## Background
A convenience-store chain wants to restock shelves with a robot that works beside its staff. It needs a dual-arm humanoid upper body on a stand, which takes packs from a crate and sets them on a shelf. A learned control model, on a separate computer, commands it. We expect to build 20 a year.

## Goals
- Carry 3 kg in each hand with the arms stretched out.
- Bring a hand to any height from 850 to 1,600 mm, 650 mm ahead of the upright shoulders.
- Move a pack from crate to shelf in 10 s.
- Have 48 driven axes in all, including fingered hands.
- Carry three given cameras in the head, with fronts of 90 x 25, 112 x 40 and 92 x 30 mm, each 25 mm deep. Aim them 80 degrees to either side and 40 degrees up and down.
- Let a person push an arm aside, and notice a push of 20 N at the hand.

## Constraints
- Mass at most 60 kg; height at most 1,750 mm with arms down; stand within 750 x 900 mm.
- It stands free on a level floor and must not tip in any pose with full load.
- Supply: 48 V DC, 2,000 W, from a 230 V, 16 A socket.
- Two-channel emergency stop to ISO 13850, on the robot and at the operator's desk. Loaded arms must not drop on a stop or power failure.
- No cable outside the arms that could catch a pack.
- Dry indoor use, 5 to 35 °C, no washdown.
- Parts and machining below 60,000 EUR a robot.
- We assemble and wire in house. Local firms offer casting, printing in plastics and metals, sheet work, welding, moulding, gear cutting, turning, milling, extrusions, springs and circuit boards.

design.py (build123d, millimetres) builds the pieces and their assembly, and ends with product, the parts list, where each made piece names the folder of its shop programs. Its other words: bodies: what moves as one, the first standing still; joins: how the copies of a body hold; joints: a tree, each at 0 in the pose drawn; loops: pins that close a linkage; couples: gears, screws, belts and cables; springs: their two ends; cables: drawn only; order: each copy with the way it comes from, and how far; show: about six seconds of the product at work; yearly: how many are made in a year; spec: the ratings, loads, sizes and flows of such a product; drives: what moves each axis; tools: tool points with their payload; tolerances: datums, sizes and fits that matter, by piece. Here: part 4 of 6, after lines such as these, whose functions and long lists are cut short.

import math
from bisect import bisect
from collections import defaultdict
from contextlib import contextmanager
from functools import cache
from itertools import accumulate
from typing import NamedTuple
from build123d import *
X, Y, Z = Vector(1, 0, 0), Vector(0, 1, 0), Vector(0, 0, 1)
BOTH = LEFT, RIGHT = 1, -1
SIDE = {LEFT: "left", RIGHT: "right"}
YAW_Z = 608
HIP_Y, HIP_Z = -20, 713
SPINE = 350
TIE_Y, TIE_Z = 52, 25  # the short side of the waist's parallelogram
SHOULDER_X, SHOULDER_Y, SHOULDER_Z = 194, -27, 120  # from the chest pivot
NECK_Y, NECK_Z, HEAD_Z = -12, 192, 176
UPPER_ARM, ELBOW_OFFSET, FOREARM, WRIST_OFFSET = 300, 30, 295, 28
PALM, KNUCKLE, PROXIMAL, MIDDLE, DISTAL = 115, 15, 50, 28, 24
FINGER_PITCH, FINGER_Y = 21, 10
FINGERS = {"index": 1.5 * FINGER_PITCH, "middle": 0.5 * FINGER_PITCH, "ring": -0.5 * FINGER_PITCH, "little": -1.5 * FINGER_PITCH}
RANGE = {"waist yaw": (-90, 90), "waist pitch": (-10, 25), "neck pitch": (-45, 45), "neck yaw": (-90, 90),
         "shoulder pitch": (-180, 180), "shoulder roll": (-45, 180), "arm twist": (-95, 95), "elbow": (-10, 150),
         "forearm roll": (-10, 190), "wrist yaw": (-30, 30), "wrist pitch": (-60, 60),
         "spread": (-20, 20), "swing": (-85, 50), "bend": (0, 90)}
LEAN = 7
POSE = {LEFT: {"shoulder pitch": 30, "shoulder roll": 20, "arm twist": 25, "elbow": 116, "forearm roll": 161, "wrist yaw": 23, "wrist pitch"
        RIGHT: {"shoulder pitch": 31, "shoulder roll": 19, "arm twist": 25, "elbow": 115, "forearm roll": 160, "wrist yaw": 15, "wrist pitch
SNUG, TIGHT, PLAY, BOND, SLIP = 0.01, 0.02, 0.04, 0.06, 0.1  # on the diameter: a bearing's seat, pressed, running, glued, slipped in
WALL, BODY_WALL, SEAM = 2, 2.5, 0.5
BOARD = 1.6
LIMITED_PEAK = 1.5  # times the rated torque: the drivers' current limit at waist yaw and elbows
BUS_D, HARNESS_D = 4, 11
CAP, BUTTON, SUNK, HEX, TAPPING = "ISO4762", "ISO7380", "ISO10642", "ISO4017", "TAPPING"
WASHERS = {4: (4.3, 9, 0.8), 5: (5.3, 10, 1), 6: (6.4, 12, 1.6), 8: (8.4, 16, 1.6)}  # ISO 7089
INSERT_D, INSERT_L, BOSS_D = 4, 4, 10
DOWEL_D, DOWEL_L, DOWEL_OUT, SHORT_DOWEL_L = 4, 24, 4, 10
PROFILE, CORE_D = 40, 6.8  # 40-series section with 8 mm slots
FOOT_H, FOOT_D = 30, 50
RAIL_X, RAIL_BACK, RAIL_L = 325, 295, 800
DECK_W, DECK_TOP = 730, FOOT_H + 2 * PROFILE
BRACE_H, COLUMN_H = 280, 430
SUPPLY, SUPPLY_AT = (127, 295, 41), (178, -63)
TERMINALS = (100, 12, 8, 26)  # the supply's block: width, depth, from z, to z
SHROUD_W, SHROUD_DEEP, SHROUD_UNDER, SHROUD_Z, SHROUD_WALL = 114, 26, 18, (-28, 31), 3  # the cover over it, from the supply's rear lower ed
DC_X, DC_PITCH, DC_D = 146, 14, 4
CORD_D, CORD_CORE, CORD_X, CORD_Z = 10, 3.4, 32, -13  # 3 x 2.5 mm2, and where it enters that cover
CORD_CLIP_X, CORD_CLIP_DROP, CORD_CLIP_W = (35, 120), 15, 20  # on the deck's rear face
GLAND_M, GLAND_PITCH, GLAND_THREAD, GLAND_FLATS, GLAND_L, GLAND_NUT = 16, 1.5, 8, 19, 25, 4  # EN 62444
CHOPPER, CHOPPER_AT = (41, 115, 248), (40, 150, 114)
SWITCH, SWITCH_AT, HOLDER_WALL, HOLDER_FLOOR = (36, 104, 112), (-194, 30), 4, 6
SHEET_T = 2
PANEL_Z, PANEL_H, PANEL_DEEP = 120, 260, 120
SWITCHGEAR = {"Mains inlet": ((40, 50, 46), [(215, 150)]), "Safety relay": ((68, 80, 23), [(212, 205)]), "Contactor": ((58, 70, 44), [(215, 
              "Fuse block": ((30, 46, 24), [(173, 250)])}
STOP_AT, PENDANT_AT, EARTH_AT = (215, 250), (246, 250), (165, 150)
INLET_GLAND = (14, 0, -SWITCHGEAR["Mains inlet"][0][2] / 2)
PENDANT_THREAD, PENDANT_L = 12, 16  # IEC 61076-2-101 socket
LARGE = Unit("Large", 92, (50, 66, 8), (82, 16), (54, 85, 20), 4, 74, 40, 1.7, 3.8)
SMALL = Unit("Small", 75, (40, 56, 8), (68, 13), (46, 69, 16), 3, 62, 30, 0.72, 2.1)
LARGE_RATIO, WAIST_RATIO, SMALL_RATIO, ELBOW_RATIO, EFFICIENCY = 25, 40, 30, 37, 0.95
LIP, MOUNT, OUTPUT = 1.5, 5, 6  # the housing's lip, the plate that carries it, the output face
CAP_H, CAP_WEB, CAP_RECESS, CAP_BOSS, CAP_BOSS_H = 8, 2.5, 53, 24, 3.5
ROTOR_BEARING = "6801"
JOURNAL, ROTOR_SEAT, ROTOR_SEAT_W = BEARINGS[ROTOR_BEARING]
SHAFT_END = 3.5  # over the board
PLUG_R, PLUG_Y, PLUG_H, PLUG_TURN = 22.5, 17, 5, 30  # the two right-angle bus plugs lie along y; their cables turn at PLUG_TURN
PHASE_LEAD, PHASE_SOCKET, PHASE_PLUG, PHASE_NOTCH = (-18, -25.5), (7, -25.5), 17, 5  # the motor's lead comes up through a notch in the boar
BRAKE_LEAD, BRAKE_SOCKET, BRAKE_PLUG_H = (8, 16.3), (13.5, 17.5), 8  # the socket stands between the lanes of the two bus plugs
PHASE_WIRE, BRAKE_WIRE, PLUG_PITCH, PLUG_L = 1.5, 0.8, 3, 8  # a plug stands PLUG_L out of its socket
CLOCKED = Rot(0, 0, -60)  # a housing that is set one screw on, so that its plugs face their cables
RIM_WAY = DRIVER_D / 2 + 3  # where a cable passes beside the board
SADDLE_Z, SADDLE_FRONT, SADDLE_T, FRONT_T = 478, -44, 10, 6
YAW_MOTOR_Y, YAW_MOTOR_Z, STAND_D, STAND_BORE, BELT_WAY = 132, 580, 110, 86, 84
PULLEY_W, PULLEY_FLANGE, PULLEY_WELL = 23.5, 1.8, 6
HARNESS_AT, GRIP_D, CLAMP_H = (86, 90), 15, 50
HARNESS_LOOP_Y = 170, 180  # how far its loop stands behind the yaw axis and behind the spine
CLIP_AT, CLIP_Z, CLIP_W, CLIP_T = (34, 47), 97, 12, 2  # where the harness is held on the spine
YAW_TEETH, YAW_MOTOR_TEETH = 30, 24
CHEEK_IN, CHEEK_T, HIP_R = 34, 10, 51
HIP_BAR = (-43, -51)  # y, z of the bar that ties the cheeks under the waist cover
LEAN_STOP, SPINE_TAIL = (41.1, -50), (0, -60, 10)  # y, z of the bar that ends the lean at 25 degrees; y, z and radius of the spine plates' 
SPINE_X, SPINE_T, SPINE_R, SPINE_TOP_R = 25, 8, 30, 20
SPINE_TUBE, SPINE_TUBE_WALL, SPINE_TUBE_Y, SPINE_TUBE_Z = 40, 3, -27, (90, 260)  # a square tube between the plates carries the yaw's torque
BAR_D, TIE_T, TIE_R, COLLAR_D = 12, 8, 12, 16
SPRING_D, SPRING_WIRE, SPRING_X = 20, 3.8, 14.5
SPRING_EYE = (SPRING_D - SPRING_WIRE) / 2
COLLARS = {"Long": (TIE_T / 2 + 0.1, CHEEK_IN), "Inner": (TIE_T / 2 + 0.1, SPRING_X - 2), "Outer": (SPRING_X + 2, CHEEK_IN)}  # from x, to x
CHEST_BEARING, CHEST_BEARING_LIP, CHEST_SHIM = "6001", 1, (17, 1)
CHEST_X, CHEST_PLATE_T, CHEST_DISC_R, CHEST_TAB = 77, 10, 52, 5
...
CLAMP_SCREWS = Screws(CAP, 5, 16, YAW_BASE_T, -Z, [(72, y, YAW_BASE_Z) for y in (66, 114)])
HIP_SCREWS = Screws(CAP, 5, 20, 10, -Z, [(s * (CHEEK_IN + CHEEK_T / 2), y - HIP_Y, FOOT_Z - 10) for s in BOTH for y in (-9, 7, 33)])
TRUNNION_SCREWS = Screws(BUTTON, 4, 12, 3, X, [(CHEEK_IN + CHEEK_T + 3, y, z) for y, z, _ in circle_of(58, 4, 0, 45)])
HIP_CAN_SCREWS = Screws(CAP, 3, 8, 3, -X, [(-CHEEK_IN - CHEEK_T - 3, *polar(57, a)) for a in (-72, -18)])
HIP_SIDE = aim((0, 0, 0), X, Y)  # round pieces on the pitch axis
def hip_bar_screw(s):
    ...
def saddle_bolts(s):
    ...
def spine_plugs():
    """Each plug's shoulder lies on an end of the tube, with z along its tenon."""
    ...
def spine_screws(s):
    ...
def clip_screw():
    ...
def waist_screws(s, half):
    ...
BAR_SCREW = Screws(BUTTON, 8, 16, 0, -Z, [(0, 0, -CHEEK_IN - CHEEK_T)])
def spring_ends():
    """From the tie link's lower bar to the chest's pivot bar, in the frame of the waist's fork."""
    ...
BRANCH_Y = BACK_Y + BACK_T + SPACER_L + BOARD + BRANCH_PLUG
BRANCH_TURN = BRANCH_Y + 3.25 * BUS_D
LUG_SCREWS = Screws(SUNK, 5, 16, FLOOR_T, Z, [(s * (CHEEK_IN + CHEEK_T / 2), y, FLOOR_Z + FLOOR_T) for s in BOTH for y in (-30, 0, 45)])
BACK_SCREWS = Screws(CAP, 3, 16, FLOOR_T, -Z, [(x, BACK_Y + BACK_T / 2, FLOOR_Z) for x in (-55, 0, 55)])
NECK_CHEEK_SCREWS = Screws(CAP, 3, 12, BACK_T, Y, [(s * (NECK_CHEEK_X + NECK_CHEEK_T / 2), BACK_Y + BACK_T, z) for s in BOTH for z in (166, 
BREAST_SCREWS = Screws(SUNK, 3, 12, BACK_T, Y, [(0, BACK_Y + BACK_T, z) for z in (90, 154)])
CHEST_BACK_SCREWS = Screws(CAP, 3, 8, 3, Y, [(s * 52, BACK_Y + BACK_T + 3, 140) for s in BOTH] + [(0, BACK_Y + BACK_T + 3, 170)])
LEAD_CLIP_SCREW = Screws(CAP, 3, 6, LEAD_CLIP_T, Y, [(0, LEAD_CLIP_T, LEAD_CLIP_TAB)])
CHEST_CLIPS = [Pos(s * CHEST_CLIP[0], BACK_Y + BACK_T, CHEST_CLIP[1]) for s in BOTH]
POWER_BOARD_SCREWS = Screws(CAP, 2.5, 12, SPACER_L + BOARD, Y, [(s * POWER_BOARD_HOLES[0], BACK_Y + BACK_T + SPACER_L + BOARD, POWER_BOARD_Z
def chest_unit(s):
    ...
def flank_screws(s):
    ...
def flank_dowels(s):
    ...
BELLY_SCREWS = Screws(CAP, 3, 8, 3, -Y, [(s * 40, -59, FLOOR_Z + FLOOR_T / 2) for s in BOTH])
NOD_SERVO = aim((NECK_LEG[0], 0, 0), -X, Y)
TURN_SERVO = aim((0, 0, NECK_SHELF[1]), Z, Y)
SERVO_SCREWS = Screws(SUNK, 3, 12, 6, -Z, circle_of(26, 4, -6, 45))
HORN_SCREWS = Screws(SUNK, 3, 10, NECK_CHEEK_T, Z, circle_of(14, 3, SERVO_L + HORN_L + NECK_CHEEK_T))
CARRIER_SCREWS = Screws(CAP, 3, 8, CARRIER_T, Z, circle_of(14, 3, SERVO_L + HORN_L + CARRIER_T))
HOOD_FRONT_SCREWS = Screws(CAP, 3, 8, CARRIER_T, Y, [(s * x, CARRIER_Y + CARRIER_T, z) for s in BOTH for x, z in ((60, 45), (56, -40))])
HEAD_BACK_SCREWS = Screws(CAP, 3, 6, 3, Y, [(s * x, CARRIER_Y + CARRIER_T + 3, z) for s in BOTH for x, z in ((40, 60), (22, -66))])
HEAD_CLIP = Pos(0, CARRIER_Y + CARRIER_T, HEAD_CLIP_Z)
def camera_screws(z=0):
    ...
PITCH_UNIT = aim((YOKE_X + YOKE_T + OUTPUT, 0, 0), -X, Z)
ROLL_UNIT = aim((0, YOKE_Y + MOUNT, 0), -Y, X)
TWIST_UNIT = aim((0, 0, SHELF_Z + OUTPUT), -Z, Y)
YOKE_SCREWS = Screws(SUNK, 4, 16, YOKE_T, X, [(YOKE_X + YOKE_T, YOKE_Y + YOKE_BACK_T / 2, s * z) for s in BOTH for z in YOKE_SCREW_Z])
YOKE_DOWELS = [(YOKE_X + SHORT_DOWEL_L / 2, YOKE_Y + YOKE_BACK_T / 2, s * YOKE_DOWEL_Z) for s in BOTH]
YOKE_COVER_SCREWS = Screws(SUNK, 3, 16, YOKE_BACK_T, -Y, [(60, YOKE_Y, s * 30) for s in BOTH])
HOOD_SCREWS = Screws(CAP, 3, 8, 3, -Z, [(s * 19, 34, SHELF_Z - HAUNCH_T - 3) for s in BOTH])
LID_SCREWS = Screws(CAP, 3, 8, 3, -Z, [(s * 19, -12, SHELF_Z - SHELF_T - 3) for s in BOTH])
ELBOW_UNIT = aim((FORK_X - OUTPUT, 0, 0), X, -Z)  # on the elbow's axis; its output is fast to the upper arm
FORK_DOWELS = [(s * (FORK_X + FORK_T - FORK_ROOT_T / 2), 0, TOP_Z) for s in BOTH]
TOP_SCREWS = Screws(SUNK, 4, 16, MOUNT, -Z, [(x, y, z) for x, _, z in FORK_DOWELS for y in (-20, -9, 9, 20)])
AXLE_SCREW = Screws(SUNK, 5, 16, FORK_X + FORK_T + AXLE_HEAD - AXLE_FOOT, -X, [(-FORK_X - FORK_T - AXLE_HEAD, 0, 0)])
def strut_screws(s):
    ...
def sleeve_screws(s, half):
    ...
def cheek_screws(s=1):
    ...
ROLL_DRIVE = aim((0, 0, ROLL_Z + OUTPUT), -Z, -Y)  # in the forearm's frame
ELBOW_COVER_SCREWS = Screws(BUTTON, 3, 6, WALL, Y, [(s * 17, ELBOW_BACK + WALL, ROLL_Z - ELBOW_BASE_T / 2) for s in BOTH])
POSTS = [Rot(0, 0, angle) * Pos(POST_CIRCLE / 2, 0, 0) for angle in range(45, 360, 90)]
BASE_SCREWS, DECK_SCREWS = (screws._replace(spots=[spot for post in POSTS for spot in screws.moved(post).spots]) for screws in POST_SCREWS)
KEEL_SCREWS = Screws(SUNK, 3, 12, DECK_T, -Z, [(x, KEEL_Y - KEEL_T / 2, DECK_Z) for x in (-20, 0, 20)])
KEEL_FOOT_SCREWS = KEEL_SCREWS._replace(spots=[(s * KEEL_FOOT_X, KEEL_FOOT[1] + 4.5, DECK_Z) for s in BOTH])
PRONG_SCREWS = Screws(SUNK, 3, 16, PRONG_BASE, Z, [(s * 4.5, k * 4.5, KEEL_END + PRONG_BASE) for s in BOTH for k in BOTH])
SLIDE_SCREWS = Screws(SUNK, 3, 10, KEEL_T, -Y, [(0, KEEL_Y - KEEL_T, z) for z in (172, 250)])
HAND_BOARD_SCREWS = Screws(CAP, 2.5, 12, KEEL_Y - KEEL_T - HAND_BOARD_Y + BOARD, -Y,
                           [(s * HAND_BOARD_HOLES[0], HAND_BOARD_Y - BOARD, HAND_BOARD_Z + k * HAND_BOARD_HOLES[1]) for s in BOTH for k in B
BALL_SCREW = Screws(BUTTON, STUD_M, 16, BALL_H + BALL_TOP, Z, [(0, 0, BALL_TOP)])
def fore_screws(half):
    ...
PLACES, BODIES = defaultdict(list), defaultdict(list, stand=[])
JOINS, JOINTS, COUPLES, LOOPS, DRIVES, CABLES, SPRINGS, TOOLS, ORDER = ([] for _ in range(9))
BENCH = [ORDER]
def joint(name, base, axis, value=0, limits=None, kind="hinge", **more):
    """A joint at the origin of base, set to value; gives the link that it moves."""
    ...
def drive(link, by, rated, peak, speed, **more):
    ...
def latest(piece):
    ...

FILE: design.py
def copy_of(piece, link):
    PLACES[piece].append(link.frame)
    BODIES[link.name].append(latest(piece))
    return latest(piece)


def step(copies, link, way, travel, then=None):
    """then: a second move on the way out."""
    BENCH[-1].append({"put": copies, **({"path": [link.way(way * travel), link.way(then)]} if then else {"from": link.way(way), "travel": travel})})
    return copies


def join(copy, **others):
    JOINS.extend([copy, other, how] for how, other in others.items())


def put(piece, link, way=Z, travel=120, **joined):
    """One copy, brought in from way, and what it is joined to."""
    copy, = step([copy_of(piece, link)], link, way, travel)
    join(copy, **joined)
    return copy


def put_unit(parts, link, way=Z, travel=120):
    """A bought unit: its parts {piece: the link that carries it} go in together."""
    return step([copy_of(piece, link.on(carrier)) for piece, carrier in parts.items()], link, way, travel)


def put_bearing(number, link, shaft, housing, way=Z, travel=20):
    """Presses a ball bearing into housing; gives its inner ring."""
    outer, inner = put_unit({f"Bearing {number} outer": link, f"Bearing {number} inner": shaft}, link, way, travel)
    join(outer, press=housing)
    return inner


def put_belt(piece, link):
    BENCH[-1].append({"put": [copy_of(piece, link)], "in_place": "wound"})  # an endless belt, looped over its open pulley and tensioned later
    return BENCH[-1][-1]["put"][0]


def fasten(link, *sets, well=0):
    for screws in sets:
        step([copy_of(screws.piece, link * aim(spot, screws.way)) for spot in screws.spots], link, screws.way, screws.length + well + 2)


def fasten_on_washers(link, screws):
    seats = [aim(Vector(spot) - screws.way * WASHERS[screws.d][2], screws.way) for spot in screws.spots]
    step([copy_of(f"Washer M{screws.d}", link * seat) for seat in seats], link, screws.way, 20)
    fasten(link, screws)


def put_inserts(link, screws, shell):
    for insert in step([copy_of("Insert M3", link * aim(mouth, screws.way)) for mouth in screws.mouths], link, screws.way, 2 * INSERT_L):
        join(insert, press=shell)


@contextmanager
def aside(name, link, way, travel=150, then=None):
    """What is put inside this block is built on the bench and then brought in as one."""
    BENCH.append([])
    yield
    ORDER.append({"group": name, "steps": BENCH.pop()})
    step([f"@{name}"], link, way, travel, then)


def cable(d, *corners, finish="black rubber", bend=3.2):
    """A cable along corners, which it rounds at bend diameters."""
    points = [point for _, point in corners]
    ways = [(b - a).normalized() for a, b in zip(points, points[1:])]
    turns = [0, *(math.tan(math.radians(a.get_angle(b)) / 2) + 1e-4 for a, b in zip(ways, ways[1:])), 0]
    stations = [(*corners[0], ways[0])]
    for k in range(1, len(points) - 1):
        radius = min(bend * d, *((points[k] - points[j]).length / (turns[k] + turns[j]) for j in (k - 1, k + 1)))
        for way, sign in ((ways[k - 1], -1), (ways[k], 1)):
            point = points[k] + way * (sign * radius * turns[k])
            if (point - stations[-1][1]).length > d / 4:
                stations.append((corners[k][0], point, way))
    stations = [s for s in stations if (s[1] - points[-1]).length > d / 4] + [(*corners[-1], ways[-1])]
    CABLES.append({"d": d, "finish": finish, "through": [[name, [round(v, 3) for v in point], [round(v, 4) for v in way]] for name, point, way in stations]})


def copies(piece, shape):
    return [place * shape for place in PLACES[piece]]


def put_nuts(link, bolts, along, travel):
    """A slot nut under each bolt, slid in from the end of its slot; the farthest goes first."""
    for mouth in sorted(bolts.mouths, key=lambda m: m.dot(along)):
        put("Slot nut M8", link * aim(mouth, bolts.way, along), X, travel)


def build_terminal_cover(stand):
    edge, entry = stand * SUPPLY_EDGE, stand * CORD_ENTRY
    with aside("terminal cover", edge, Y, 80):
        put("Terminal cover", edge)
        put("Cable gland", entry * aim((0, 0, 0), -Y, X), Z, 20)
        put("Gland nut", entry * aim((0, SHROUD_WALL, 0), Y, X), Z, GLAND_THREAD)
    fasten(edge, SHROUD_SCREWS, well=-SHROUD_Z[0])


def build_mains_link(stand):
    """The cord from the inlet to the supply: a gland at each end, and between them two clips on the deck's rear face."""
    entry = stand * CORD_ENTRY
    inlet = stand * Pos(SHEET_T - PROFILE, *SWITCHGEAR["Mains inlet"][1][0]) * Pos(INLET_GLAND)
    put("Cable gland", inlet * aim((0, 0, 0), -Z, Y), Z, 20)
    for x in CORD_CLIP_X:
        clip = stand * Pos(x, BRACE_BACK, DECK_TOP - PROFILE / 2 - CORD_CLIP_DROP)
        put_nuts(clip, CORD_CLIP_BOLT, X, DECK_W / 2)
        put("Cord clip", clip, Y, 20)
        fasten(clip, CORD_CLIP_BOLT)
    (x0, y0, _), (x1, _, z1), (_, y, z) = inlet.at(), entry.at(), clip.at(0, CORD_D / 2 + SHEET_T, 0)
    cable(CORD_D, inlet(0, 0, GLAND_THREAD + 3), stand(x0, y0, z - 5), stand(x0, y, z), stand(CORD_CLIP_X[-1] + CORD_CLIP_W, y, z), stand(x1, y, z1), entry(0, GLAND_THREAD + 2, 0))
    for k, finish in enumerate(("#7fb52a rubber", "blue rubber", "brown rubber"), -1):  # earth, neutral and live
        u, v = polar(0.6 * CORD_CORE, 90 - 120 * k)
        core, under = entry * Pos(u, 0, v), SHROUD_UNDER + TERMINALS[1] - CORD_CORE
        cable(CORD_CORE, core(0, GLAND_THREAD + 2, 0), core(0, under, 0), entry(9.5 * k, under, TERMINALS[2] - CORD_Z), finish=finish)


def build_stand(stand):
    beams = [stand * Pos(0, y, 0) for y in BEAM_Y]
    holder = stand * Pos(*SWITCH_AT, DECK_TOP)
    corners = [stand * Pos(k * PROFILE / 2, 1.5 * PROFILE + s * PROFILE, DECK_TOP + BRACE_H) * Rot(0, 0, 90 + 90 * s) for s in BOTH for k in BOTH][2:]
    corners += [stand * Pos(s * PROFILE, 2 * PROFILE, DECK_TOP) * Rot(0, 0, 90 * s) for s in BOTH]
    for beam in beams:
        put("Deck beam", beam)
    for link, bolts, way in ((corners[2], CORNER_BOLTS[0], -Y), (corners[3], CORNER_BOLTS[0], -Y), (stand * SUPPLY_ANGLE, ANGLE_BOLTS, X), (holder, HOLDER_BOLTS, -X)):
        put_nuts(link, bolts, way, DECK_W / 2)
    put("Column", stand * Pos(0, 1.5 * PROFILE, DECK_TOP))
    for y in (0, 3 * PROFILE):
        put("Brace", stand * Pos(0, y, DECK_TOP), Z, COLUMN_H)
    put("Column plate", stand, -Z, 30)
    for beam in beams:
        fasten_on_washers(beam, POST_BOLTS)
    for s in BOTH:
        with aside(f"{SIDE[s]} rail", stand, X * s):
            put("Rail", stand * aim((s * RAIL_X, RAIL_BACK, FOOT_H + PROFILE / 2), -Y, X))
            for beam in beams:
                put_nuts(beam, DECK_BOLTS._replace(spots=[p for p in DECK_BOLTS.spots if p[0] * s > 0]), Y, RAIL_BACK + 20)
            for k, y in ((1, RAIL_BACK - 50), (-1, RAIL_BACK - RAIL_L + 50)):
                spot = (s * (RAIL_X + PROFILE / 2), y)
                put("Slot nut M8", stand * aim((*spot, FOOT_H), -Z, Y * k), X, 70)
                put("Foot", stand * Pos(*spot), -Z, 20)
    for beam in beams:
        fasten_on_washers(beam, DECK_BOLTS)
    for corner in corners:
        put_nuts(corner, CORNER_BOLTS[1], Z, COLUMN_H)
        put("Corner bracket", corner, -Y, 40)
        fasten(corner, *CORNER_BOLTS)
    for s in BOTH:
        put_nuts(stand, saddle_bolts(s), Z, 60)
    put_nuts(stand * CHOPPER_ANGLE, ANGLE_BOLTS, -Y, BRACE_H)
    put_nuts(stand, PANEL_BOLTS, Z, BRACE_H)
    for angle, box, place in ((SUPPLY_ANGLE, "Supply", Pos(*SUPPLY_AT, DECK_TOP)), (CHOPPER_ANGLE, "Braking chopper", Pos(CHOPPER_AT))):
        with aside(box.lower(), stand * angle, Z, 30):
            put(box, stand * place)
            put("Box angle", stand * angle, -X)
            fasten(stand * angle, BOX_SCREWS)
            if box == "Supply":
                build_terminal_cover(stand)
        fasten(stand * angle, ANGLE_BOLTS)
    with aside("switchgear", stand, Y):
        put("Switchgear panel", stand)
        for name, (_, spots) in SWITCHGEAR.items():
            for y, z in spots:
                put(name, stand * Pos(SHEET_T - PROFILE, y, z), X)
                fasten(stand * Pos(SHEET_T - PROFILE, y, z), GEAR_SCREWS)
        fasten(stand, EARTH_STUD)
        put("Earth terminal", stand * aim((SHEET_T - PROFILE, *EARTH_AT), X))
        put("Nut M4", stand * aim(EARTH_STUD.mouths[0], X))
        put("Stop button", stand * aim((-PROFILE, *STOP_AT), -X))
        put("Stop button nut", stand * aim((SHEET_T - PROFILE, *STOP_AT), X))
        put("Pendant socket", stand * aim((-PROFILE, *PENDANT_AT), -X))
        put("Pendant socket nut", stand * aim((SHEET_T - PROFILE, *PENDANT_AT), X))
    fasten(stand, PANEL_BOLTS, well=PANEL_DEEP)
    put("Switch holder", holder)
    fasten(holder, HOLDER_BOLTS)
    put("Network switch", holder, -Y)
    fasten(holder, SWITCH_SCREWS)
    build_mains_link(stand)
    back, level = SUPPLY_AT[1] + SUPPLY[1] + TERMINALS[1], DECK_TOP + sum(TERMINALS[2:]) / 2
    cable(12, stand(-20, 240, 150), stand(-20, 330, 150), stand(70, 330, 330), stand(104, 230, 350), stand(104, 110, 200), stand(75, -30, 135), stand(-30, -150, 6), stand(-10, -420, 6), stand(130, -480, 6))  # mains
    to_fuse, to_contactor = [(24, 280, 250), (24, 173, 250), (-8, 173, 250)], [(20, 282, 310), (-10, 280, 310), (-10, 250, 310)]
    for k, (finish, way) in enumerate((("red rubber", to_fuse), ("black rubber", to_contactor))):
        cable(DC_D, stand(DC_X + DC_PITCH * k, back, level), stand(DC_X + DC_PITCH * k, back + 34, level), stand(96 + 8 * k, 280, 250), *(stand(*corner) for corner in way), finish=finish)
        cable(4, stand(-10, 195 + 40 * k, 327), stand(-10, 195 + 40 * k, 334), finish=finish)
        cable(4, stand(2, 190 + 8 * k, 378), stand(2, 190 + 8 * k, 420), stand(60.5, 164 + 16 * k, 420), stand(60.5, 164 + 16 * k, 372), finish=finish)
        cable(2, stand(-4, 211 + 8 * k, STOP_AT[1]), stand(12, 211 + 8 * k, STOP_AT[1]), stand(12, 211 + 8 * k, 216.5), finish=finish)
        cable(2, stand(7 * k - 4, 172, 205), stand(7 * k - 4, 160, 205), stand(7 * k - 4, 160, 305 + 51 * k), stand(7 * k - 4, 180, 305 + 51 * k), finish=finish)
    cable(3, stand(-30, 190, EARTH_AT[1]), stand(-36.4, EARTH_AT[0] + 5, EARTH_AT[1]), finish="#7fb52a rubber")  # protective earth
    for ends in ((283, 262), (238, 216.5)):  # from the 30 A fuse to the contactors, and from the 2 A fuse to the safety relay
        cable(4, *(stand(-28, 188, z) for z in ends))
    cable(BUS_D, stand(-28, 205, 378), stand(-28, 205, 396), stand(-28, 174, 396), stand(-28, 174, 262))
    cable(3, stand(8, 252, 205), stand(8, 268, 205), stand(8, 268, 400), stand(-8, 220, 400), finish="yellow rubber")  # the two stop lines, into the harness
    cable(3, stand(PENDANT_L - PROFILE, *PENDANT_AT), stand(-10, *PENDANT_AT), stand(-10, PENDANT_AT[0], 216.5), finish="yellow rubber")
    cable(5, stand(-PENDANT_L - PROFILE, *PENDANT_AT), stand(-100, *PENDANT_AT), stand(-130, 330, 3), stand(-135, 420, 3))  # to the stop and reset buttons at the control desk
    cable(5, holder(0, SWITCH[1], 70), holder(0, SWITCH[1] + 50, 70), stand(-68, 186, 240), stand(-64, 190, 424), stand(-15, 213, 424), finish="white rubber")  # data, out of the harness
    cable(5, holder(0, SWITCH[1], 40), holder(0, SWITCH[1] + 50, 40), stand(SWITCH_AT[0], 240, 3), stand(-150, 420, 3), finish="white rubber")  # to the control computer
    cable(5, holder(0, SWITCH[1], 100), holder(0, SWITCH[1] + 40, 100), stand(-60, 170, 260), stand(-64, 156, 410), stand(-28, 156, 410), stand(-28, 156, 262), finish="white rubber")


def build_unit(u, case, out, moved, ratio, sideways=None, brake="Brake"):
    """One joint unit, built on the bench and screwed to its plate. moved: the link of the joint at its output.
    sideways: its way out of a fork. Gives its stator and rotor."""
    name = u.name
    rotor = joint(f"{moved.name} rotor", case, Z)
    with aside(f"{moved.name} unit", case, -Z, OUTPUT + SEAM if sideways else 20, sideways):
        housing = put(f"{name} housing", case)
        outer, inner = put_unit({f"{name} roller outer": case, f"{name} roller inner": out}, case, -Z)
        join(outer, press=housing)
        flange = put(f"{name} output flange", out, press=inner)
        tube = put(f"{name} cable tube", out, press=flange)
        with aside(rotor.name, case, -Z):  # sun and front bearing are pressed up to their shoulders while the shaft stands on the anvil
            shaft = put(f"{name} rotor shaft", rotor)
            put("Tube bush", rotor * Pos(0, 0, u.back + SHAFT_END), -Z, 20, press=shaft)
            put(f"{brake} disc", rotor * Pos(0, 0, u.cap), -Z, press=shaft)
            magnets = put(f"{name} rotor", rotor, -Z, glue=shaft)
            _, carrier, sun = step([copy_of(f"Reducer {ratio} {part}", link) for part, link in (("ring", case), ("carrier", out), ("sun", rotor))], case, Z, 40)
            join(shaft, press=sun)
            join(put_bearing(ROTOR_BEARING, out * Pos(0, 0, u.front), rotor, flange), press=shaft)
        stator = put(f"{name} stator", case, -Z, glue=housing)
        with aside(f"{moved.name} end cap", case, -Z):
            cap = put(f"{name} end cap", case)
            join(put_bearing(ROTOR_BEARING, case * Pos(0, 0, u.cap + CAP_BOSS_H - ROTOR_SEAT_W), rotor, cap), press=shaft)
            put(brake, case * Pos(0, 0, u.cap))
            fasten(case, brake_screws(u.cap))
        fasten(case, *cap_screws(u))
        put("Rotor encoder magnet", rotor * Pos(0, 0, u.back), -Z, glue=shaft)
        put("Output encoder magnet", out * Pos(0, 0, u.back), -Z, glue=tube)
        put("Driver board", case * Pos(0, 0, u.back) * Rot(180, 0, 0))
        fasten(case, driver_screws(u))
    fasten(case, mount_screws(u))
    for spot in dowel_spots(u):  # they carry the torque from the reducer's carrier through the flange into the driven piece
        put("Dowel 4x24", out * Pos(spot) * Pos(0, 0, DOWEL_OUT - DOWEL_L), Z, DOWEL_L, press=flange)
    wire_unit(u, case)
    axis = Vector(next(j["axis"] for j in JOINTS if j["name"] == moved.name))
    sense = round(axis.dot(Vector(case.way(Z)))) * (1 if moved.name == out.name else -1)
    COUPLES.append({"follows": rotor.name, "drive": moved.name, "ratio": sense * ratio, "between": [sun, carrier], "unit": True})
    return stator, magnets


def wire_unit(u, case):
    """The motor's three wires and the brake's two, through the end cap and past the board to their plugs."""
    face = u.back - BOARD
    for k in (-1, 0, 1):
        hole = case * Pos(*PHASE_LEAD) * Pos(*polar(0.6 * PHASE_WIRE, 120 * k))
        plug = case * Pos(PHASE_SOCKET[0] - PHASE_PLUG, PHASE_SOCKET[1] + k * PLUG_PITCH, face - PLUG_H / 2)
        cable(PHASE_WIRE, hole(0, 0, u.cap + 1), hole(0, 0, face - PLUG_H), plug(0, 0, 0), plug(PLUG_L, 0, 0))
    top = face - BRAKE_PLUG_H - 3.3 * BRAKE_WIRE
    for s in BOTH:
        wire = case * Pos(0, s * BRAKE_WIRE / 2)
        cable(BRAKE_WIRE, wire(*BRAKE_LEAD, u.cap), wire(*BRAKE_LEAD, top), wire(*BRAKE_SOCKET, top), wire(*BRAKE_SOCKET, face - BRAKE_PLUG_H))


def drive_by_unit(link, u, motor, ratio, speed, limited=False):
    peak = LIMITED_PEAK * u.rated if limited else u.peak
    drive(link, motor, u.rated * ratio * EFFICIENCY, peak * ratio * EFFICIENCY, speed, brake=True)


def to_plug(u, case, side, turn=PLUG_TURN):
    """The bus cable's last corner, and its straight run through the plug into one of a unit's two sockets."""
    return [case(side * PLUG_R, y, u.plug) for y in (turn, PLUG_Y, PLUG_Y - PLUG_L)]


def through_unit(u, case):
    """The bus cable's loop from a unit's bore to its first plug."""
    top = u.plug - 2 * BUS_D
    return case(0, 0, top), case(BUS_D / 2, PLUG_TURN, top + BUS_D), *to_plug(u, case, -1)


def from_branch(chest, x, z):
    """A bus cable's start at its plug on the power board, and its first corner."""
    return chest(x, BRANCH_Y, POWER_BOARD_Z + z), chest(x, BRANCH_TURN, POWER_BOARD_Z + z)


def put_bar(link, *collars):
    """A pivot bar through two cheeks, from the left."""
    bar = link * HIP_SIDE
    for kind in collars:
        for start in (COLLARS[kind][0], -COLLARS[kind][1]):
            put(f"{kind} bar collar", bar * Pos(0, 0, start), X, 30)
    copy = put("Pivot bar", bar, Z, 100)
    fasten(bar, BAR_SCREW)
    return copy


def build_waist(stand):
    table = joint("waist yaw", stand * Pos(0, 0, YAW_Z), Z, 0, RANGE["waist yaw"]) * Pos(0, 0, -YAW_Z)
    fork = table * Pos(0, HIP_Y, HIP_Z)
    spine = joint("waist pitch", fork, X, LEAN, RANGE["waist pitch"])
    chest = joint("chest level", spine * Pos(0, 0, SPINE), -X, LEAN)
    tie = joint("tie link", fork * Pos(0, TIE_Y, TIE_Z), X, LEAN)
    LOOPS.append({"between": [tie.name, chest.name], "at": tie.at(0, 0, SPINE), "axis": tie.way(X)})
    rear = stand * Pos(0, YAW_MOTOR_Y, 0)
    pulley = joint("waist yaw drive", rear * YAW_UNIT, Z)
    for s in BOTH:
        put("Saddle plate", stand * Pos((s - 1) * (PROFILE + SADDLE_T / 2), 0, 0), X * s)
        fasten(stand, saddle_bolts(s))
    put("Front plate", stand, -Y)
    put("Yaw base", stand)
    fasten(stand, FRONT_SCREWS, YAW_BASE_SCREWS, COLUMN_SCREWS)
    with aside("yaw motor", stand, Z):
        put("Motor stand", rear)
        yaw_motor = build_unit(LARGE, rear * YAW_UNIT, pulley, pulley, LARGE_RATIO)
        small = put("Yaw drive pulley", pulley)
        fasten(pulley, output_screws(LARGE, PULLEY_W - PULLEY_WELL, CAP), well=PULLEY_WELL)
        belt = put_belt("Yaw belt", stand)
        put("Yaw can", rear * YAW_UNIT, -Z)
        fasten(rear, YAW_CAN_SCREWS)
    clamp = put("Harness clamp", stand)
    put("Harness grip", stand * Pos(*HARNESS_AT, DRUM_Z + CLAMP_H), Z, 30, press=clamp)
    fasten_on_washers(rear, STAND_SCREWS)
    put("Jack block", stand, Y, 30)
    fasten(stand, CLAMP_SCREWS, JACK_BLOCK_SCREWS)
    fasten_on_washers(stand, BOND_SCREW)
    large = put("Yaw wheel", table)
    put("Yaw drum", stand)
    put_unit({"Yaw ring outer": stand, "Yaw ring inner": table}, stand)
    fasten(stand, DRUM_SCREWS)
    with aside("turntable", stand, Z):
        put("Turntable", table)
        put("Hip cheek drive side", fork)
        put("Hip cheek free side", fork)
        put("Hip bar", fork * Pos(0, *HIP_BAR) * HIP_SIDE, -X, 30)
        fasten(fork, HIP_SCREWS, hip_bar_screw(LEFT), hip_bar_screw(RIGHT))
    fasten(table, TABLE_SCREWS)
    fasten(stand, JACK_SCREW)
    COUPLES.append({"follows": pulley.name, "drive": table.name, "between": [small, large], "belt": belt})
    put("Drum lid", stand, -Y)
    put("Yaw belt guard", stand)
    fasten(stand, DRUM_LID_SCREW, GUARD_SCREWS)
    hip_motor = build_unit(LARGE, fork * HIP_UNIT, spine * HIP_UNIT, spine, WAIST_RATIO, brake="Large brake")
    tops = []
    for s, plate in ((RIGHT, "Spine plate drive side"), (LEFT, "Spine plate free side")):
        with aside(plate.lower(), spine, X if s < 0 else Z, 30 if s < 0 else 300):
            copy = put(plate, spine)
            tops.append(put_bearing(CHEST_BEARING, spine * aim((s * (SPINE_X + CHEST_BEARING_LIP), 0, SPINE), X * s), chest, copy))
            if s > 0:
                low = put_bearing("6804", spine * aim((SPINE_X + 1, 0, 0), X), fork, copy)
        if s < 0:
            fasten(spine * HIP_UNIT, output_screws(LARGE, SPINE_T, CAP))
            with aside("spine tube", spine, -Y, 80):
                tube = put("Spine tube", spine * Pos(0, SPINE_TUBE_Y, 0))
                for plug in spine_plugs():
                    put("Spine plug", spine * plug, -Z, 30, glue=tube)
        for plug in spine_plugs():
            fasten(spine * plug, spine_screws(s))
    put("Harness clip", spine, X, 30)
    fasten(spine, clip_screw())
    join(low, press=put("Trunnion", fork * HIP_SIDE))
    fasten(fork, TRUNNION_SCREWS)
    with aside("tie", tie, Y):
        link = put("Tie link", tie)
        for z in (0, SPINE):
            put("Tie bush", tie * aim((-TIE_T / 2, 0, z), X), press=link)
    low, high = spring_ends()
    for s in BOTH:
        seat = fork * Pos(s * SPRING_X, 0, 0)
        spring = put("Balance spring", seat * aim(low, high - low, X) * Pos(0, 0, -SPRING_EYE) * Rot(0, 0, 90), X, 30)
        SPRINGS.append({"copy": spring, "from": [fork.name, seat.at(low)], "to": [chest.name, seat.at(high)]})
    put_bar(fork * Pos(0, TIE_Y, TIE_Z), "Inner", "Outer")
    put_bar(fork * Pos(0, *LEAN_STOP))
    put("Hip can", fork * HIP_UNIT, -Z)
    fasten(fork, HIP_CAN_SCREWS)
    with aside("chest frame", chest, Z):
        yokes = build_chest_frame(chest)
    put_bar(chest * Pos(0, TIE_Y, TIE_Z), "Long")
    for s in BOTH:
        put("Shim 12x17x1", chest * aim((s * CHEEK_IN, 0, 0), X * s, -Z), X, 40)
    bar = put_bar(chest)
    for inner in tops:
        join(inner, glue=bar)
    for half, cover in ((-1, "Waist cover front"), (1, "Waist cover back")):
        put(cover, spine, Y * half)
        fasten(spine, waist_screws(1, half), waist_screws(-1, half))
    drive_by_unit(table, LARGE, yaw_motor, LARGE_RATIO * YAW_TEETH / YAW_MOTOR_TEETH, 90, limited=True)
    drive_by_unit(spine, LARGE, hip_motor, WAIST_RATIO, 60)
    socket = BACK_Y + BACK_T + SPACER_L + BOARD + 8
    # The loop from the grip to the clip lies behind the waist, and has the slack for full yaw at full lean
    cable(HARNESS_D, stand(-10, 215, 378), stand(-10, 215, 440), stand(88, 150, 470), stand(*HARNESS_AT, 506), stand(*HARNESS_AT, 620), table(72, HARNESS_LOOP_Y[0], 690),
          spine(60, HARNESS_LOOP_Y[1], 54), spine(*CLIP_AT, 58), spine(*CLIP_AT, 170), spine(20, 36, 300), chest(18, 28, 20), chest(18, socket + 4, 56), chest(18, socket, POWER_BOARD_Z - 20))
    yaw, hip, behind = rear * YAW_UNIT, fork * HIP_UNIT, 215
    cable(BUS_D, stand(-28, 165, 262), stand(-28, 165, 470), stand(-PLUG_R, behind, 520), *to_plug(LARGE, yaw, 1, behind - YAW_MOTOR_Y))  # 48 V
    cable(BUS_D, stand(HARNESS_D / 2 - 10, behind, 408), stand(PLUG_R, behind, 408), *to_plug(LARGE, yaw, -1, behind - YAW_MOTOR_Y))  # CAN and the stop lines, out of the harness
    cable(BUS_D, *from_branch(chest, -BRANCH_X["waist"], -BRANCH_Z), chest(-18, BRANCH_TURN, 54), chest(-18, 30, 22), spine(-18, 36, 300), spine(-30, 56, 120),
          spine(-32, 56, 66), spine(-56, 116, 56), hip(104, RIM_WAY, LARGE.plug), *to_plug(LARGE, hip, -1, RIM_WAY))  # with a bow for the lean
    # The pitch unit's other bus socket, under the hip can, is left free for a service tool
    return chest, yokes


def build_chest_frame(chest):
    floor = put("Chest floor", chest)
    for s in BOTH:
        for spot in flank_dowels(s):
            put("Dowel 4x10", chest * aim(spot, X * -s), -Z, SHORT_DOWEL_L, press=floor)
    put("Chest wall", chest)
    fasten(chest, BACK_SCREWS)
    for s in BOTH:
        put("Chest lug", chest * Pos((s - 1) * (CHEEK_IN + CHEEK_T / 2), 0, 0), -Z)
    fasten(chest, LUG_SCREWS)
    yokes = {}
    for s in BOTH:
        hub = chest * Pos(s * CHEST_X, SHOULDER_Y, SHOULDER_Z) * Rot(0, 180, 0)
        yokes[s] = joint(f"{SIDE[s]} shoulder pitch", hub, X, POSE[s]["shoulder pitch"], RANGE["shoulder pitch"]) * Pos(s * (CHEST_X - SHOULDER_X), 0, 0)
        with aside(f"{SIDE[s]} flank", chest, X * s):
            put(f"Chest flank {SIDE[s]}", chest)
            motor = build_unit(LARGE, chest * chest_unit(s), yokes[s] * Rot(0, 90 - 90 * s, 0) * PITCH_UNIT, yokes[s], LARGE_RATIO, brake="Large brake")
        fasten(chest, flank_screws(s))
        drive_by_unit(yokes[s], LARGE, motor, LARGE_RATIO, 180)
    return yokes


def build_neck(chest):
    root = chest * Pos(0, NECK_Y, NECK_Z)
    neck = joint("neck pitch", root, X, 0, RANGE["neck pitch"])
    top = joint("neck yaw", neck * TURN_SERVO, Z, 0, RANGE["neck yaw"])
    with aside("neck", chest, Z):
        bracket = put("Neck bracket", neck)
        turn = put_unit({"Neck servo": neck, "Neck servo horn": top}, neck * TURN_SERVO)
        fasten(neck * TURN_SERVO, SERVO_SCREWS)
        nod = put_unit({"Neck servo": neck, "Neck servo horn": chest}, neck * NOD_SERVO)
        fasten(neck * NOD_SERVO, SERVO_SCREWS)
        pin = put("Pin 8x24", neck * aim((NECK_LEG[0], 0, 0), X), press=bracket)
        put("Neck cover", neck, glue=turn[0])
        put("Neck cheek horn side", chest, -X)
        fasten(root * NOD_SERVO, HORN_SCREWS)
        with aside("neck bearing", chest, X):
            join(put_bearing("688", root * aim((NECK_CHEEK_X, 0, 0), X), neck, put("Neck cheek free side", chest), -Z), press=pin)
    fasten(chest, NECK_CHEEK_SCREWS)
    drive(neck, nod, 3, 8, 180)
    drive(top, turn, 3, 8, 180)
    return neck, top * TURN_SERVO.inverse() * Pos(0, 0, HEAD_Z)

def wire_neck(chest, neck, head):
    """The leads of the servos and the cameras. Clips on the chest's wall and on the cameras' carrier take their pull off the plugs.
    Between the clips lie a loop in the chest for the nod, and a bow in the head for its turn."""
    socket, row, lane = BRANCH_Y - BRANCH_PLUG + PLUG_H, POWER_BOARD_Z + LEAD_SOCKET_Z, SERVO_D / 2 + 3.5
    (clip_x, low), (far, high), over = CHEST_CLIP, NOD_LOOP, NECK_Z - 8
    for k, (name, place) in enumerate(LEAD_SOCKETS.items()):
        s, outer = (1 if place < 0 else -1), k in (0, 3)
        x, y, rise = s * (1 + outer) * (NECK_LEAD + 0.3), BACK_Y + BACK_T + LEAD_CLIP_T + (outer + 0.5) * NECK_LEAD, BRANCH_Y + (1 + outer) * NECK_LEAD
        way = [chest(-place, socket, row), chest(-place, rise, row), chest(s * 20, rise, row + 17), chest(s * 15, rise - 3, low - 17), chest(s * (clip_x - 17), y, low),
               chest(s * far, y, low), chest(s * far, y + 5, high), chest(x, y + 5, over), chest(x, BACK_Y - 6, over)]
        if name not in CAMERAS:
            cable(NECK_LEAD, *way, neck(x, SERVO_D / 2, -4))
            continue
        (u, v), z = polar(NECK_LEAD / 2, 120 * k), CAMERAS[name][0]
        held = head * HEAD_CLIP * Pos(0, LEAD_CLIP_T + NECK_LEAD + u, v)
        cable(NECK_LEAD, *way, neck(x, lane, 14), neck(x, lane, HEAD_Z - 60), head(u, v, HEAD_CLIP_Z - 24), head(u, v, HEAD_CLIP_Z + v), held(u - TURN_LOOP, TURN_LOOP, 0),
              held(u - TURN_LOOP, 0, 0), held(26, 0, 0), head(26, CARRIER_Y + 32, z), head(0, CARRIER_Y + 32, z), head(0, CARRIER_Y, z))
    cable(NECK_LEAD, neck(0, SERVO_D / 2, 0), neck(0, lane + 1, 4), neck(0, lane + 1, 34), neck(0, SERVO_D / 2, 38))


def build_chest(chest):
    """Board, neck, covers and head. Gives each arm's feed."""
    neck, head = build_neck(chest)
    put("Belly", chest, -Y)
    fasten(chest, BELLY_SCREWS)
    with aside("chest front", chest, -Y):
        put_inserts(chest, BREAST_SCREWS, put("Chest front", chest))
    fasten(chest, BREAST_SCREWS)
    for mouth in POWER_BOARD_SCREWS.mouths:
        put("Board spacer", chest * aim(mouth, Y))
    put("Power board", chest * aim((0, BACK_Y + BACK_T + SPACER_L, POWER_BOARD_Z), Y, -X))
    fasten(chest, POWER_BOARD_SCREWS)
    for clip in CHEST_CLIPS:
        put("Lead clip", chest * clip, Y, 20)
        fasten(chest * clip, LEAD_CLIP_SCREW)
    put("Chest back", chest, Y)
    fasten(chest, CHEST_BACK_SCREWS)
    put("Camera carrier", head)
    fasten(head * Pos(0, 0, -HEAD_Z) * TURN_SERVO, CARRIER_SCREWS)
    for kind, (z, *_) in CAMERAS.items():
        put(f"{kind} camera", head, -Y)
        fasten(head, camera_screws(z))
    put("Lead clip", head * HEAD_CLIP, Y, 20)
    fasten(head * HEAD_CLIP, LEAD_CLIP_SCREW)
    with aside("head front", head, -Y):
        hood = put("Head front", head)
        put_inserts(head, HOOD_FRONT_SCREWS, hood)
        put("Face panel", head, -Y, glue=hood)
    fasten(head, HOOD_FRONT_SCREWS)
    put("Head back", head, Y, 160)
    fasten(head, HEAD_BACK_SCREWS)
    wire_neck(chest, neck, head)
    high = SHOULDER_Z + PLUG_R
    feeds = {}
    for s in BOTH:
        lane = s * (BUS_D + SEAM) / 2
        feeds[s] = [*from_branch(chest, s * BRANCH_X["arm"], BRANCH_Z), chest(lane, BRANCH_TURN, high), chest(lane, 26, high), chest(lane, 0, SHOULDER_Z), chest(lane, SHOULDER_Y, SHOULDER_Z)]
        cable(BUS_D, *from_branch(chest, s * BRANCH_X["shoulder"], BRANCH_Z), *to_plug(LARGE, chest * chest_unit(s), -s, BRANCH_TURN - SHOULDER_Y))
    return feeds


def build_wrist_rod(name, fore, palm, s, keel_side):
    """One slide and its push rod. Gives the slide's two parts, and the place of the rod's upper ball."""
    top = (fore.frame.inverse() * palm.frame * Pos(s * (ROOT_X + BALL_H), ROD_Y, ROD_Z)).position
    foot = Vector(s * (SLIDE_X + CARRIAGE_STUD), CARRIAGE_TOP + BALL_H)
    foot += Z * (top.Z - math.sqrt(ROD_L ** 2 - (top.X - foot.X) ** 2 - (top.Y - foot.Y) ** 2))
    first = DECK_Z + DECK_T + 1 + WRIST_MOTOR_L + SLIDE_BLOCK + CARRIAGE_HALF
    carriage = joint(f"{name} slide", fore * Pos(s * SLIDE_X, SLIDE_Y, foot.Z), Z, 0, (first - foot.Z, SLIDE_END - 4 - CARRIAGE_HALF - foot.Z), "slide")
    slide = step([copy_of("Wrist slide", keel_side), copy_of("Wrist carriage", (keel_side * Pos(0, 0, foot.Z)).on(carriage))], fore, Z, WRIST_BRAKE_L, Y * 60)
    fasten(keel_side, SLIDE_SCREWS)
    along = (top - foot).normalized()
    rod = joint(f"{name} rod", (fore * aim(foot, along, Y - along * along.Y)).on(carriage), Z, kind="ball")
    LOOPS.append({"between": [rod.name, palm.name], "at": fore.at(top), "axis": palm.way(X), "type": "ball"})
    low, high = (fore * aim(foot, Y)).on(carriage), palm * aim((s * (ROOT_X + BALL_H), ROD_Y, ROD_Z), X * s)
    across = (rod.frame.inverse() * high.frame).z_axis.direction
    with aside(f"{name} rod", fore, Y, 40):
        put("Push rod", rod)
        for eye, ball in ((rod, low), (rod * aim((0, 0, ROD_L), -Z, (across.X, across.Y, 0)), high)):
            step([copy_of("Rod end", eye), copy_of("Rod end ball", ball)], eye, -Z, 10)
    fasten(low, BALL_SCREW)
    return slide, high


def build_forearm(side, elbow):
    name, pose = SIDE[side], POSE[side]

    def turn(axis_name, base, axis):
        return joint(f"{name} {axis_name}", base, axis, pose[axis_name], RANGE[axis_name])

    root = elbow * Pos(0, ELBOW_OFFSET, 0)
    fore = turn("forearm roll", root * Pos(0, 0, ROLL_Z), Z * side) * Pos(0, 0, -ROLL_Z)
    cross = turn("wrist yaw", fore * Pos(0, 0, FOREARM), Y * side)
    palm = turn("wrist pitch", cross * Pos(0, 0, WRIST_OFFSET), X)
    with aside(f"{name} forearm", fore, Z, 30):
        put("Forearm base", fore)
        motor = build_unit(SMALL, fore * ROLL_DRIVE * CLOCKED, root * ROLL_DRIVE, fore, SMALL_RATIO)
        for post in POSTS:
            put("Forearm post", fore * post)
        fasten(fore, BASE_SCREWS)
        with aside(f"{name} keel", fore, Z):
            put("Forearm deck", fore)
            put("Keel", fore)
            fasten(fore, KEEL_SCREWS, KEEL_FOOT_SCREWS)
        fasten(fore, DECK_SCREWS)
        rods = [build_wrist_rod(f"{name} wrist {which}", fore, palm, s, fore * Pos(s * SLIDE_X, 0, 0)) for s, which in zip(BOTH, "AB")]
        for mouth in HAND_BOARD_SCREWS.mouths:
            put("Board spacer", fore * aim(mouth, -Y))
        put("Hand board", fore * aim((0, HAND_BOARD_Y, HAND_BOARD_Z), -Y, X))
        fasten(fore, HAND_BOARD_SCREWS)
        fork = put("Wrist fork", fore)
        fasten(fore, PRONG_SCREWS)
        for half, which in zip(BOTH, ("back", "front")):
            sleeve = put(f"Forearm shell {which}", fore, Y * half, 70)
            fasten(fore, fore_screws(half))
        for s, which in zip(BOTH, "AB"):
            put(f"Wrist panel {which}", fore, X * s, glue=sleeve)
        with aside(f"{name} wrist cross", fore, Z):
            saddle = put("Wrist cross", cross)
            for s in BOTH:
                for seat in (aim((0, s * CROSS_Y, 0), Y * s), aim((s * (CROSS_X - CROSS_WALL), 0, WRIST_OFFSET), X * -s)):
                    put("Wrist bush", cross * seat, Z, 10, press=saddle)
        for s in BOTH:
            put("Pin 8x12", fore * aim((0, s * (PRONG_Y + PRONG_T - YAW_PIN_L), FOREARM), Y * s), Z, 20, press=fork)
        put("Wrist tongue", fore, Y, glue=fork)
        with aside(f"{name} hand", cross, Z, 40):
            plate, ends = build_hand(side, palm)
        for s, (_, ball) in zip(BOTH, rods):
            put("Wrist axle", palm * aim((s * ROOT_X, 0, 0), X * s), Z, 30)
            put("Washer M4", palm * aim((s * EAR_X, 0, 0), X * -s), Z, 8)
            put("Nut M4", palm * aim((s * (EAR_X - WASHERS[AXLE_NUT][2]), 0, 0), X * -s), Z, 8)
            fasten(ball, BALL_SCREW)
    fasten(root * ROLL_DRIVE, output_screws(SMALL, ELBOW_SEAT_T, BUTTON))
    drive_by_unit(fore, SMALL, motor, SMALL_RATIO, 240)
    drive(cross, rods[0][0], 11, 17, 240, brake=True, **{"with": palm.name})  # two slides of 200 N on levers of 28
    drive(palm, rods[1][0], 6.8, 10.5, 240, brake=True, **{"with": cross.name})  # on levers of 17 at full bend; twice that with the wrist straight
    TOOLS.append({"on": plate, "at": palm.at(0, -45, 100), "payload_kg": 3})
    plug = HAND_BOARD_Y - BOARD - PLUG_H
    mouth = HAND_BOARD[1] / 2, HAND_BOARD[1] / 2 + PLUG_L
    cable(BUS_D, *(fore(HAND_BUS_X, plug, HAND_BOARD_Z - out) for out in mouth), *to_plug(SMALL, fore * ROLL_DRIVE * CLOCKED, 1, PLUG_TURN + 3))
    for s in BOTH:
        x, z, past = s * WRIST_SOCKET[0], HAND_BOARD_Z + WRIST_SOCKET[1], s * (KEEL_HALF + 13)
        cable(3, fore(x, plug, z), fore(past, plug, z), fore(past, SLIDE_Y - 6, z - 14), fore(s * (SLIDE_X + WRIST_MOTOR_D / 2), SLIDE_Y, z - 16))
    for k, end in enumerate(ends):
        x, s = (k - 2) * LEAD_PITCH, 1 if k > 1 else -1
        bow = (-13, ROOT_BAR - 3) if k == len(FINGERS) * (side < 0) else WRIST_BOW  # the thumb's lead has its slack in the palm
        cable(LEAD_D, *(fore(x, plug + PLUG_H / 2, HAND_BOARD_Z + out) for out in mouth), fore(s * 11 + x / 4, -14, KEEL_END - 8), fore(s * 11 + x / 4, -7, KEEL_END + 4),
              cross(s * 11 + x / 4, -7, 2), cross(x / 4, -4, WRIST_OFFSET - 4), palm(x / 3, *bow), *end)
    return fore


def build_upper_arm(side, hood):
    """The arm is built from the elbow outward, and hung on the shoulder whole."""
    name, pose = SIDE[side], POSE[side]
    arm = joint(f"{name} arm twist", hood * Pos(0, 0, SHELF_Z), Z * side, pose["arm twist"], RANGE["arm twist"]) * Pos(0, 0, -SHELF_Z)
    pivot = arm * Pos(0, 0, UPPER_ARM)
    elbow = joint(f"{name} elbow", pivot, X, pose["elbow"], RANGE["elbow"])
    with aside(f"{name} arm", arm, Z, 200):
        put("Elbow bracket", elbow)
        fore = build_forearm(side, elbow)
        motor = build_unit(SMALL, elbow * ELBOW_UNIT, pivot * ELBOW_UNIT, elbow, ELBOW_RATIO, -Y * 2 * ELBOW_R)
        put("Elbow shield", elbow, -Y, 45, glue=latest("Small housing"))
        put("Fork plate drive side", arm, X)
        fasten(pivot * ELBOW_UNIT, output_screws(SMALL, FORK_T))
        put("Fork strut", arm, -X)
        fasten(arm, strut_screws(1))
        with aside(f"{name} free plate", arm, -X):  # each ring of its bearing is pressed on the bench; the axle's foot slips into the bracket
            plate = put("Fork plate free side", arm, -X)
            with aside(f"{name} elbow axle", arm, -X, 20):
                axle = put("Elbow axle", elbow * aim((-FORK_X - FORK_T, 0, 0), -X))
                join(put_bearing(ROTOR_BEARING, pivot * aim((ROTOR_SEAT_W - FORK_X - FORK_T, 0, 0), -X), elbow, plate, -Z), press=axle)
        fasten(arm, strut_screws(-1))
        fasten(elbow, AXLE_SCREW)
        for spot, which in zip(FORK_DOWELS, ("drive", "free")):
            put("Dowel 4x10", arm * Pos(spot), -Z, SHORT_DOWEL_L, press=latest(f"Fork plate {which} side"))
        with aside(f"{name} twist motor", arm, -Z):
            put("Arm top plate", arm)
            twist = build_unit(SMALL, arm * TWIST_UNIT, hood * TWIST_UNIT, arm, SMALL_RATIO)
        fasten(arm, TOP_SCREWS)
        with aside(f"{name} elbow cover", elbow, Y):
            cover = put("Elbow cover", elbow)
            put("Elbow pad", elbow, Y, glue=cover)
            put("Elbow bumper", elbow * aim((0, BUMPER_Y, -ELBOW_R - SEAM), -Z), glue=cover)
        fasten(elbow, ELBOW_COVER_SCREWS, well=24)
        for s in BOTH:
            put("Elbow cheek", arm * Rot(0, 0, 90 - 90 * s), X)
            fasten(arm, cheek_screws(s))
        with aside(f"{name} upper shell", arm, -(3 * Y + 2 * Z).normalized(), 130):
            shell = put("Upper shell front", arm)
            put("Arm liner", arm, -Y, 60, glue=shell)
        put("Upper shell back", arm, Y)
        fasten(arm, *(sleeve_screws(s, half) for s in BOTH for half in BOTH))
    fasten(hood * TWIST_UNIT, output_screws(SMALL, SHELF_T))
    drive_by_unit(arm, SMALL, twist, SMALL_RATIO, 240)
    drive_by_unit(elbow, SMALL, motor, ELBOW_RATIO, 190, limited=True)
    return arm, elbow, fore


def build_arm(side, yoke, feed):
    """feed: the bus cable's way from the power board into the bore of the shoulder's pitch unit."""
    name = SIDE[side]
    hood = joint(f"{name} shoulder roll", yoke * Pos(0, YOKE_Y, 0), Y * -side, POSE[side]["shoulder roll"], RANGE["shoulder roll"]) * Pos(0, -YOKE_Y, 0)
    yoke = yoke * Rot(0, 90 - 90 * side, 0)  # the right yoke is the left one turned over
    with aside(f"{name} yoke", yoke, -X, 30):
        back = put("Yoke back", yoke)
        for spot in YOKE_DOWELS:
            put("Dowel 4x10", yoke * aim(spot, -X), -Z, SHORT_DOWEL_L, press=back)
        put("Cable grommet", yoke * aim((YOKE_CABLE_X - 1, YOKE_Y, 0), -Y), Z, 20, press=back)
        motor = build_unit(LARGE, yoke * ROLL_UNIT * CLOCKED, hood * ROLL_UNIT, hood, LARGE_RATIO, brake="Large brake")
        put("Yoke side", yoke, X)
        fasten(yoke, YOKE_SCREWS)
    fasten(yoke * PITCH_UNIT, output_screws(LARGE, YOKE_T))
    with aside(f"{name} yoke cover", yoke, Y):
        put_inserts(yoke, YOKE_COVER_SCREWS, put("Yoke cover", yoke))
    fasten(yoke, YOKE_COVER_SCREWS)
    with aside(f"{name} shoulder", hood, -Y, 30):
        bracket = put("Shoulder bracket", hood)
        put("Wide grommet", hood * aim((0, 0, SHELF_Z - SHELF_T), -Z), Z, 20, press=bracket)
        put("Shoulder hood", hood, -Y)
        fasten(hood, HOOD_SCREWS)
    fasten(hood * ROLL_UNIT, output_screws(LARGE, BRACKET_T - BRACKET_WELL, CAP), well=BRACKET_WELL)
    drive_by_unit(hood, LARGE, motor, LARGE_RATIO, 180)
    arm, elbow, fore = build_upper_arm(side, hood)
    put("Shoulder lid", hood, -Z, 45)
    fasten(hood, LID_SCREWS)
    roll, twist, bend = yoke * ROLL_UNIT * CLOCKED, arm * TWIST_UNIT, elbow * ELBOW_UNIT
    lie = YOKE_X + YOKE_T / 2
    cable(BUS_D, *feed, yoke(lie, 0, 0), yoke(lie, 48, 0), yoke(YOKE_CABLE_X, 64, 0), yoke(YOKE_CABLE_X, 90, 0), *to_plug(LARGE, roll, 1, 54))
    cable(BUS_D, *through_unit(LARGE, roll)[::-1], hood(0, SHELF_CABLE_Y, 0), hood(0, SHELF_CABLE_Y, SHELF_Z - 6), hood(0, 42, SHELF_Z - 24), hood(0, 0, SHELF_Z - 24), *through_unit(SMALL, twist))
    cable(BUS_D, *to_plug(SMALL, twist, 1)[::-1], arm(PLUG_TURN, PLUG_R, 50), arm(ELBOW_CABLE_X, 20, 130), arm(ELBOW_CABLE_X, 20, 200), arm(ELBOW_CABLE_X, 0, 250),
          arm(ELBOW_CABLE_X, 0, UPPER_ARM), elbow(ELBOW_CABLE_X, RIM_WAY, 3), *to_plug(SMALL, bend, 1, RIM_WAY))  # it bends on the elbow's axis
    cable(BUS_D, *to_plug(SMALL, bend, -1, 42)[::-1], elbow(6, 42, 21), elbow(0, ELBOW_OFFSET, ROLL_Z), *through_unit(SMALL, fore * ROLL_DRIVE * CLOCKED))


def tendon(*corners):
    cable(TENDON_D, *corners, finish="white plastic")


def round_pulley(link, x, start, end):
    """A tendon's corners round the pivot at a link's origin; angles count from behind toward the back of the finger."""
    count = math.ceil(abs(end - start) / 50)
    radius = TENDON_R / math.cos(math.radians(end - start) / count / 2)
    return [link(x, y, -z) for z, y in (polar(radius, start + (end - start) * (k + 0.5) / count) for k in range(count))]


def onto_hub(link, x, corner, s, end):
    """A strand's corners from where it meets the hub at a link's origin, up to the angle end. s = 1 is the back of the finger."""
    _, y, z = (link.frame.inverse() * Pos(corner[1])).position
    start = math.degrees(math.atan2(y, -z) + s * math.acos(TENDON_R / math.hypot(y, z)))
    return round_pulley(link, x, start, end) if s * (end - start) > 5 else []


def to_adjuster(seat):
    """A strand's last corners; it comes along the seat's x."""
    return seat(-ADJUSTER_M / 2, 0, TENDON_R - LINK_R + ADJUSTER_IN), seat(0, 0, TENDON_D / 4)


def link_adjuster(link, side):
    return link * aim((side * STRAND_X, LINK_R - ADJUSTER_IN, ANCHOR_Z), Y, Z)


def line_guide(*ends):
    """A PTFE tube with flared ends keeps the tendon off a guide hole's edges."""
    cable(TENDON_HOLE - SLIP, *ends, finish="white plastic")


def build_winch(name, seat, row, sense=1):
    """A gear motor that screws into a plate with its spool on. Gives the spool's link, the motor's parts and the sense in which it turns with its joint."""
    spindle = joint(f"{name} spool", seat, Z)
    with aside(f"{name} winch", seat, -Z, 30):
        motor = put_unit({"Finger motor": seat, "Finger motor shaft": spindle}, seat)
        put(f"{row} spool", spindle, Z, 10, glue=motor[1])
    return spindle, motor, sense


def drive_by_tendon(link, winch, **more):
    spindle, motor, sense = winch
    ratio = 2 * TENDON_R / (SPOOL_CORE + TENDON_D)
    COUPLES.append({"follows": spindle.name, "drive": link.name, "ratio": round(sense * ratio, 3), "cable": True})
    drive(link, motor, GEARMOTOR_RATED * ratio, GEARMOTOR_PEAK * ratio, 200, **more)


def put_clad_link(piece, size, link, side):
    with aside(f"{link.name} link", link, Z, 30):
        copy = put(piece, link)
        put("Tendon adjuster", link_adjuster(link, side), Z, 10)
        put(f"{size} finger back", link, Y, 20, glue=copy)
        put(f"{size} finger pad", link, -Y, 20, glue=copy)
    return copy


def build_digit(name, root, fork, bend, curl, winches, leads):
    """Three links on the pivot at the origin of root. leads: for each winch and each of its two strands, the way up to the pivot."""
    first = joint(f"{name} bend", root, X, bend, RANGE["bend"])
    second = joint(f"{name} curl", first * Pos(0, 0, PROXIMAL), X, curl, RANGE["bend"])
    third = joint(f"{name} tip", second * Pos(0, 0, MIDDLE), X, curl, RANGE["bend"])
    pin = aim((-LINK_W / 2, 0, 0), X)
    proximal = put_clad_link("Proximal link", "Long", first, 1)
    put("Pin 3x14", root * pin, Z, 20, press=fork)
    middle = put_clad_link("Middle link", "Short", second, -1)
    put("Pin 3x14", second.on(first) * pin, Z, 20, press=proximal)
    distal = put("Distal link", third, Z, 30)
    put("Pin 3x14", third * pin, Z, 20, press=distal)
    put("Fingertip", third, Z, 20, glue=distal)
    drive_by_tendon(first, winches[0])
    drive_by_tendon(second, winches[1], **{"with": first.name})
    COUPLES.append({"follows": third.name, "drive": second.name, "ratio": 1, "cable": True})  # two crossed tendons
    knee, ankle = first * Pos(0, 0, PROXIMAL), second * Pos(0, 0, MIDDLE)
    for s, lead in leads[0].items():
        end = to_adjuster(link_adjuster(first, 1)) if s > 0 else [first(STRAND_X, *KNOT_AT)]
        tendon(*lead, *onto_hub(root, STRAND_X, lead[-1], s, bend + WRAP[s]), *end)
    for s, lead in leads[1].items():
        end, along = to_adjuster(link_adjuster(second, -1)) if s > 0 else [second(-STRAND_X, *KNOT_AT)], first(-STRAND_X, s * TENDON_R, FORK_DEEP - 1)
        tendon(*lead, *onto_hub(root, -STRAND_X, lead[-1], s, bend + 90 * s), along, *onto_hub(knee, -STRAND_X, along, s, curl + WRAP[s]), *end)
    crossing = math.degrees(math.asin(2 * TENDON_R / MIDDLE))
    tendon(knee(CROSSED_X, TENDON_R, -4), *round_pulley(second, CROSSED_X, 90 - curl, 90 + crossing),
           *round_pulley(third, CROSSED_X, min(crossing - curl, 40) - 90 if curl < 20 else -84, -90), third(CROSSED_X, -TENDON_R, 4))
    tendon(knee(-CROSSED_X, -TENDON_R, -4), *round_pulley(knee, -CROSSED_X, -90, -90 - max(crossing - curl, 6)),
           *round_pulley(ankle, -CROSSED_X, 90 - crossing, 90 + curl), third(-CROSSED_X, TENDON_R, 4))


def build_finger(name, palm, hand, x, plate, spread, bend, curl):
    core = (SPOOL_CORE + TENDON_D) / 2
    winches = {row: build_winch(f"{name} {job}", palm * aim((x, PALM_Y, SPOOLS[row][0]), Y, X), row, FLEXOR_SIDE.get(row, hand))
               for row, job in zip(SPOOLS, ("spread", "bend", "curl"))}
    link = joint(f"{name} spread", palm * Pos(x, FINGER_Y, PALM), Y * hand, spread, RANGE["spread"])
    starts = {row: {s: winches[row][0](s * core, 0, level) for s in BOTH} for row, (_, level) in SPOOLS.items()}
    heights = {row: PALM_Y + level - FINGER_Y for row, (_, level) in SPOOLS.items()}
    guides = {row: {s: link * Pos(s * GUIDE_X, heights[row], 0) for s in BOTH} for row in FLEXOR_SIDE}
    leads = [{-s * flexor: [starts[row][s], guides[row][s](0, 0, 0), guides[row][s](0, 0, GUIDE_Z + 1.5)] for s in BOTH} for row, flexor in FLEXOR_SIDE.items()]
    seats = {s: link * aim((s * (LINK_R - ADJUSTER_IN), SPREAD_Y, SPREAD_Z), X * s, Z) for s in BOTH}
    with aside(name, link, Z, 30):
        knuckle = put("Knuckle", link)
        for seat in seats.values():
            put("Tendon adjuster", seat, Z, 10)
        build_digit(name, link * Pos(0, 0, KNUCKLE), knuckle, bend, curl, [winches["Middle"], winches["High"]], leads)
    put("Pin 3x24", palm * aim((x, PALM_Y - PALM_T, PALM), Y), Z, 40, press=plate)
    drive_by_tendon(link, winches["Low"])
    for s in BOTH:
        tendon(starts["Low"][s], link(s * TENDON_R, SPREAD_Y, -1.5), *to_adjuster(seats[s]))
        for row in FLEXOR_SIDE:
            line_guide(*(guides[row][s](0, 0, z) for z in (0, GUIDE_Z + 0.5)))
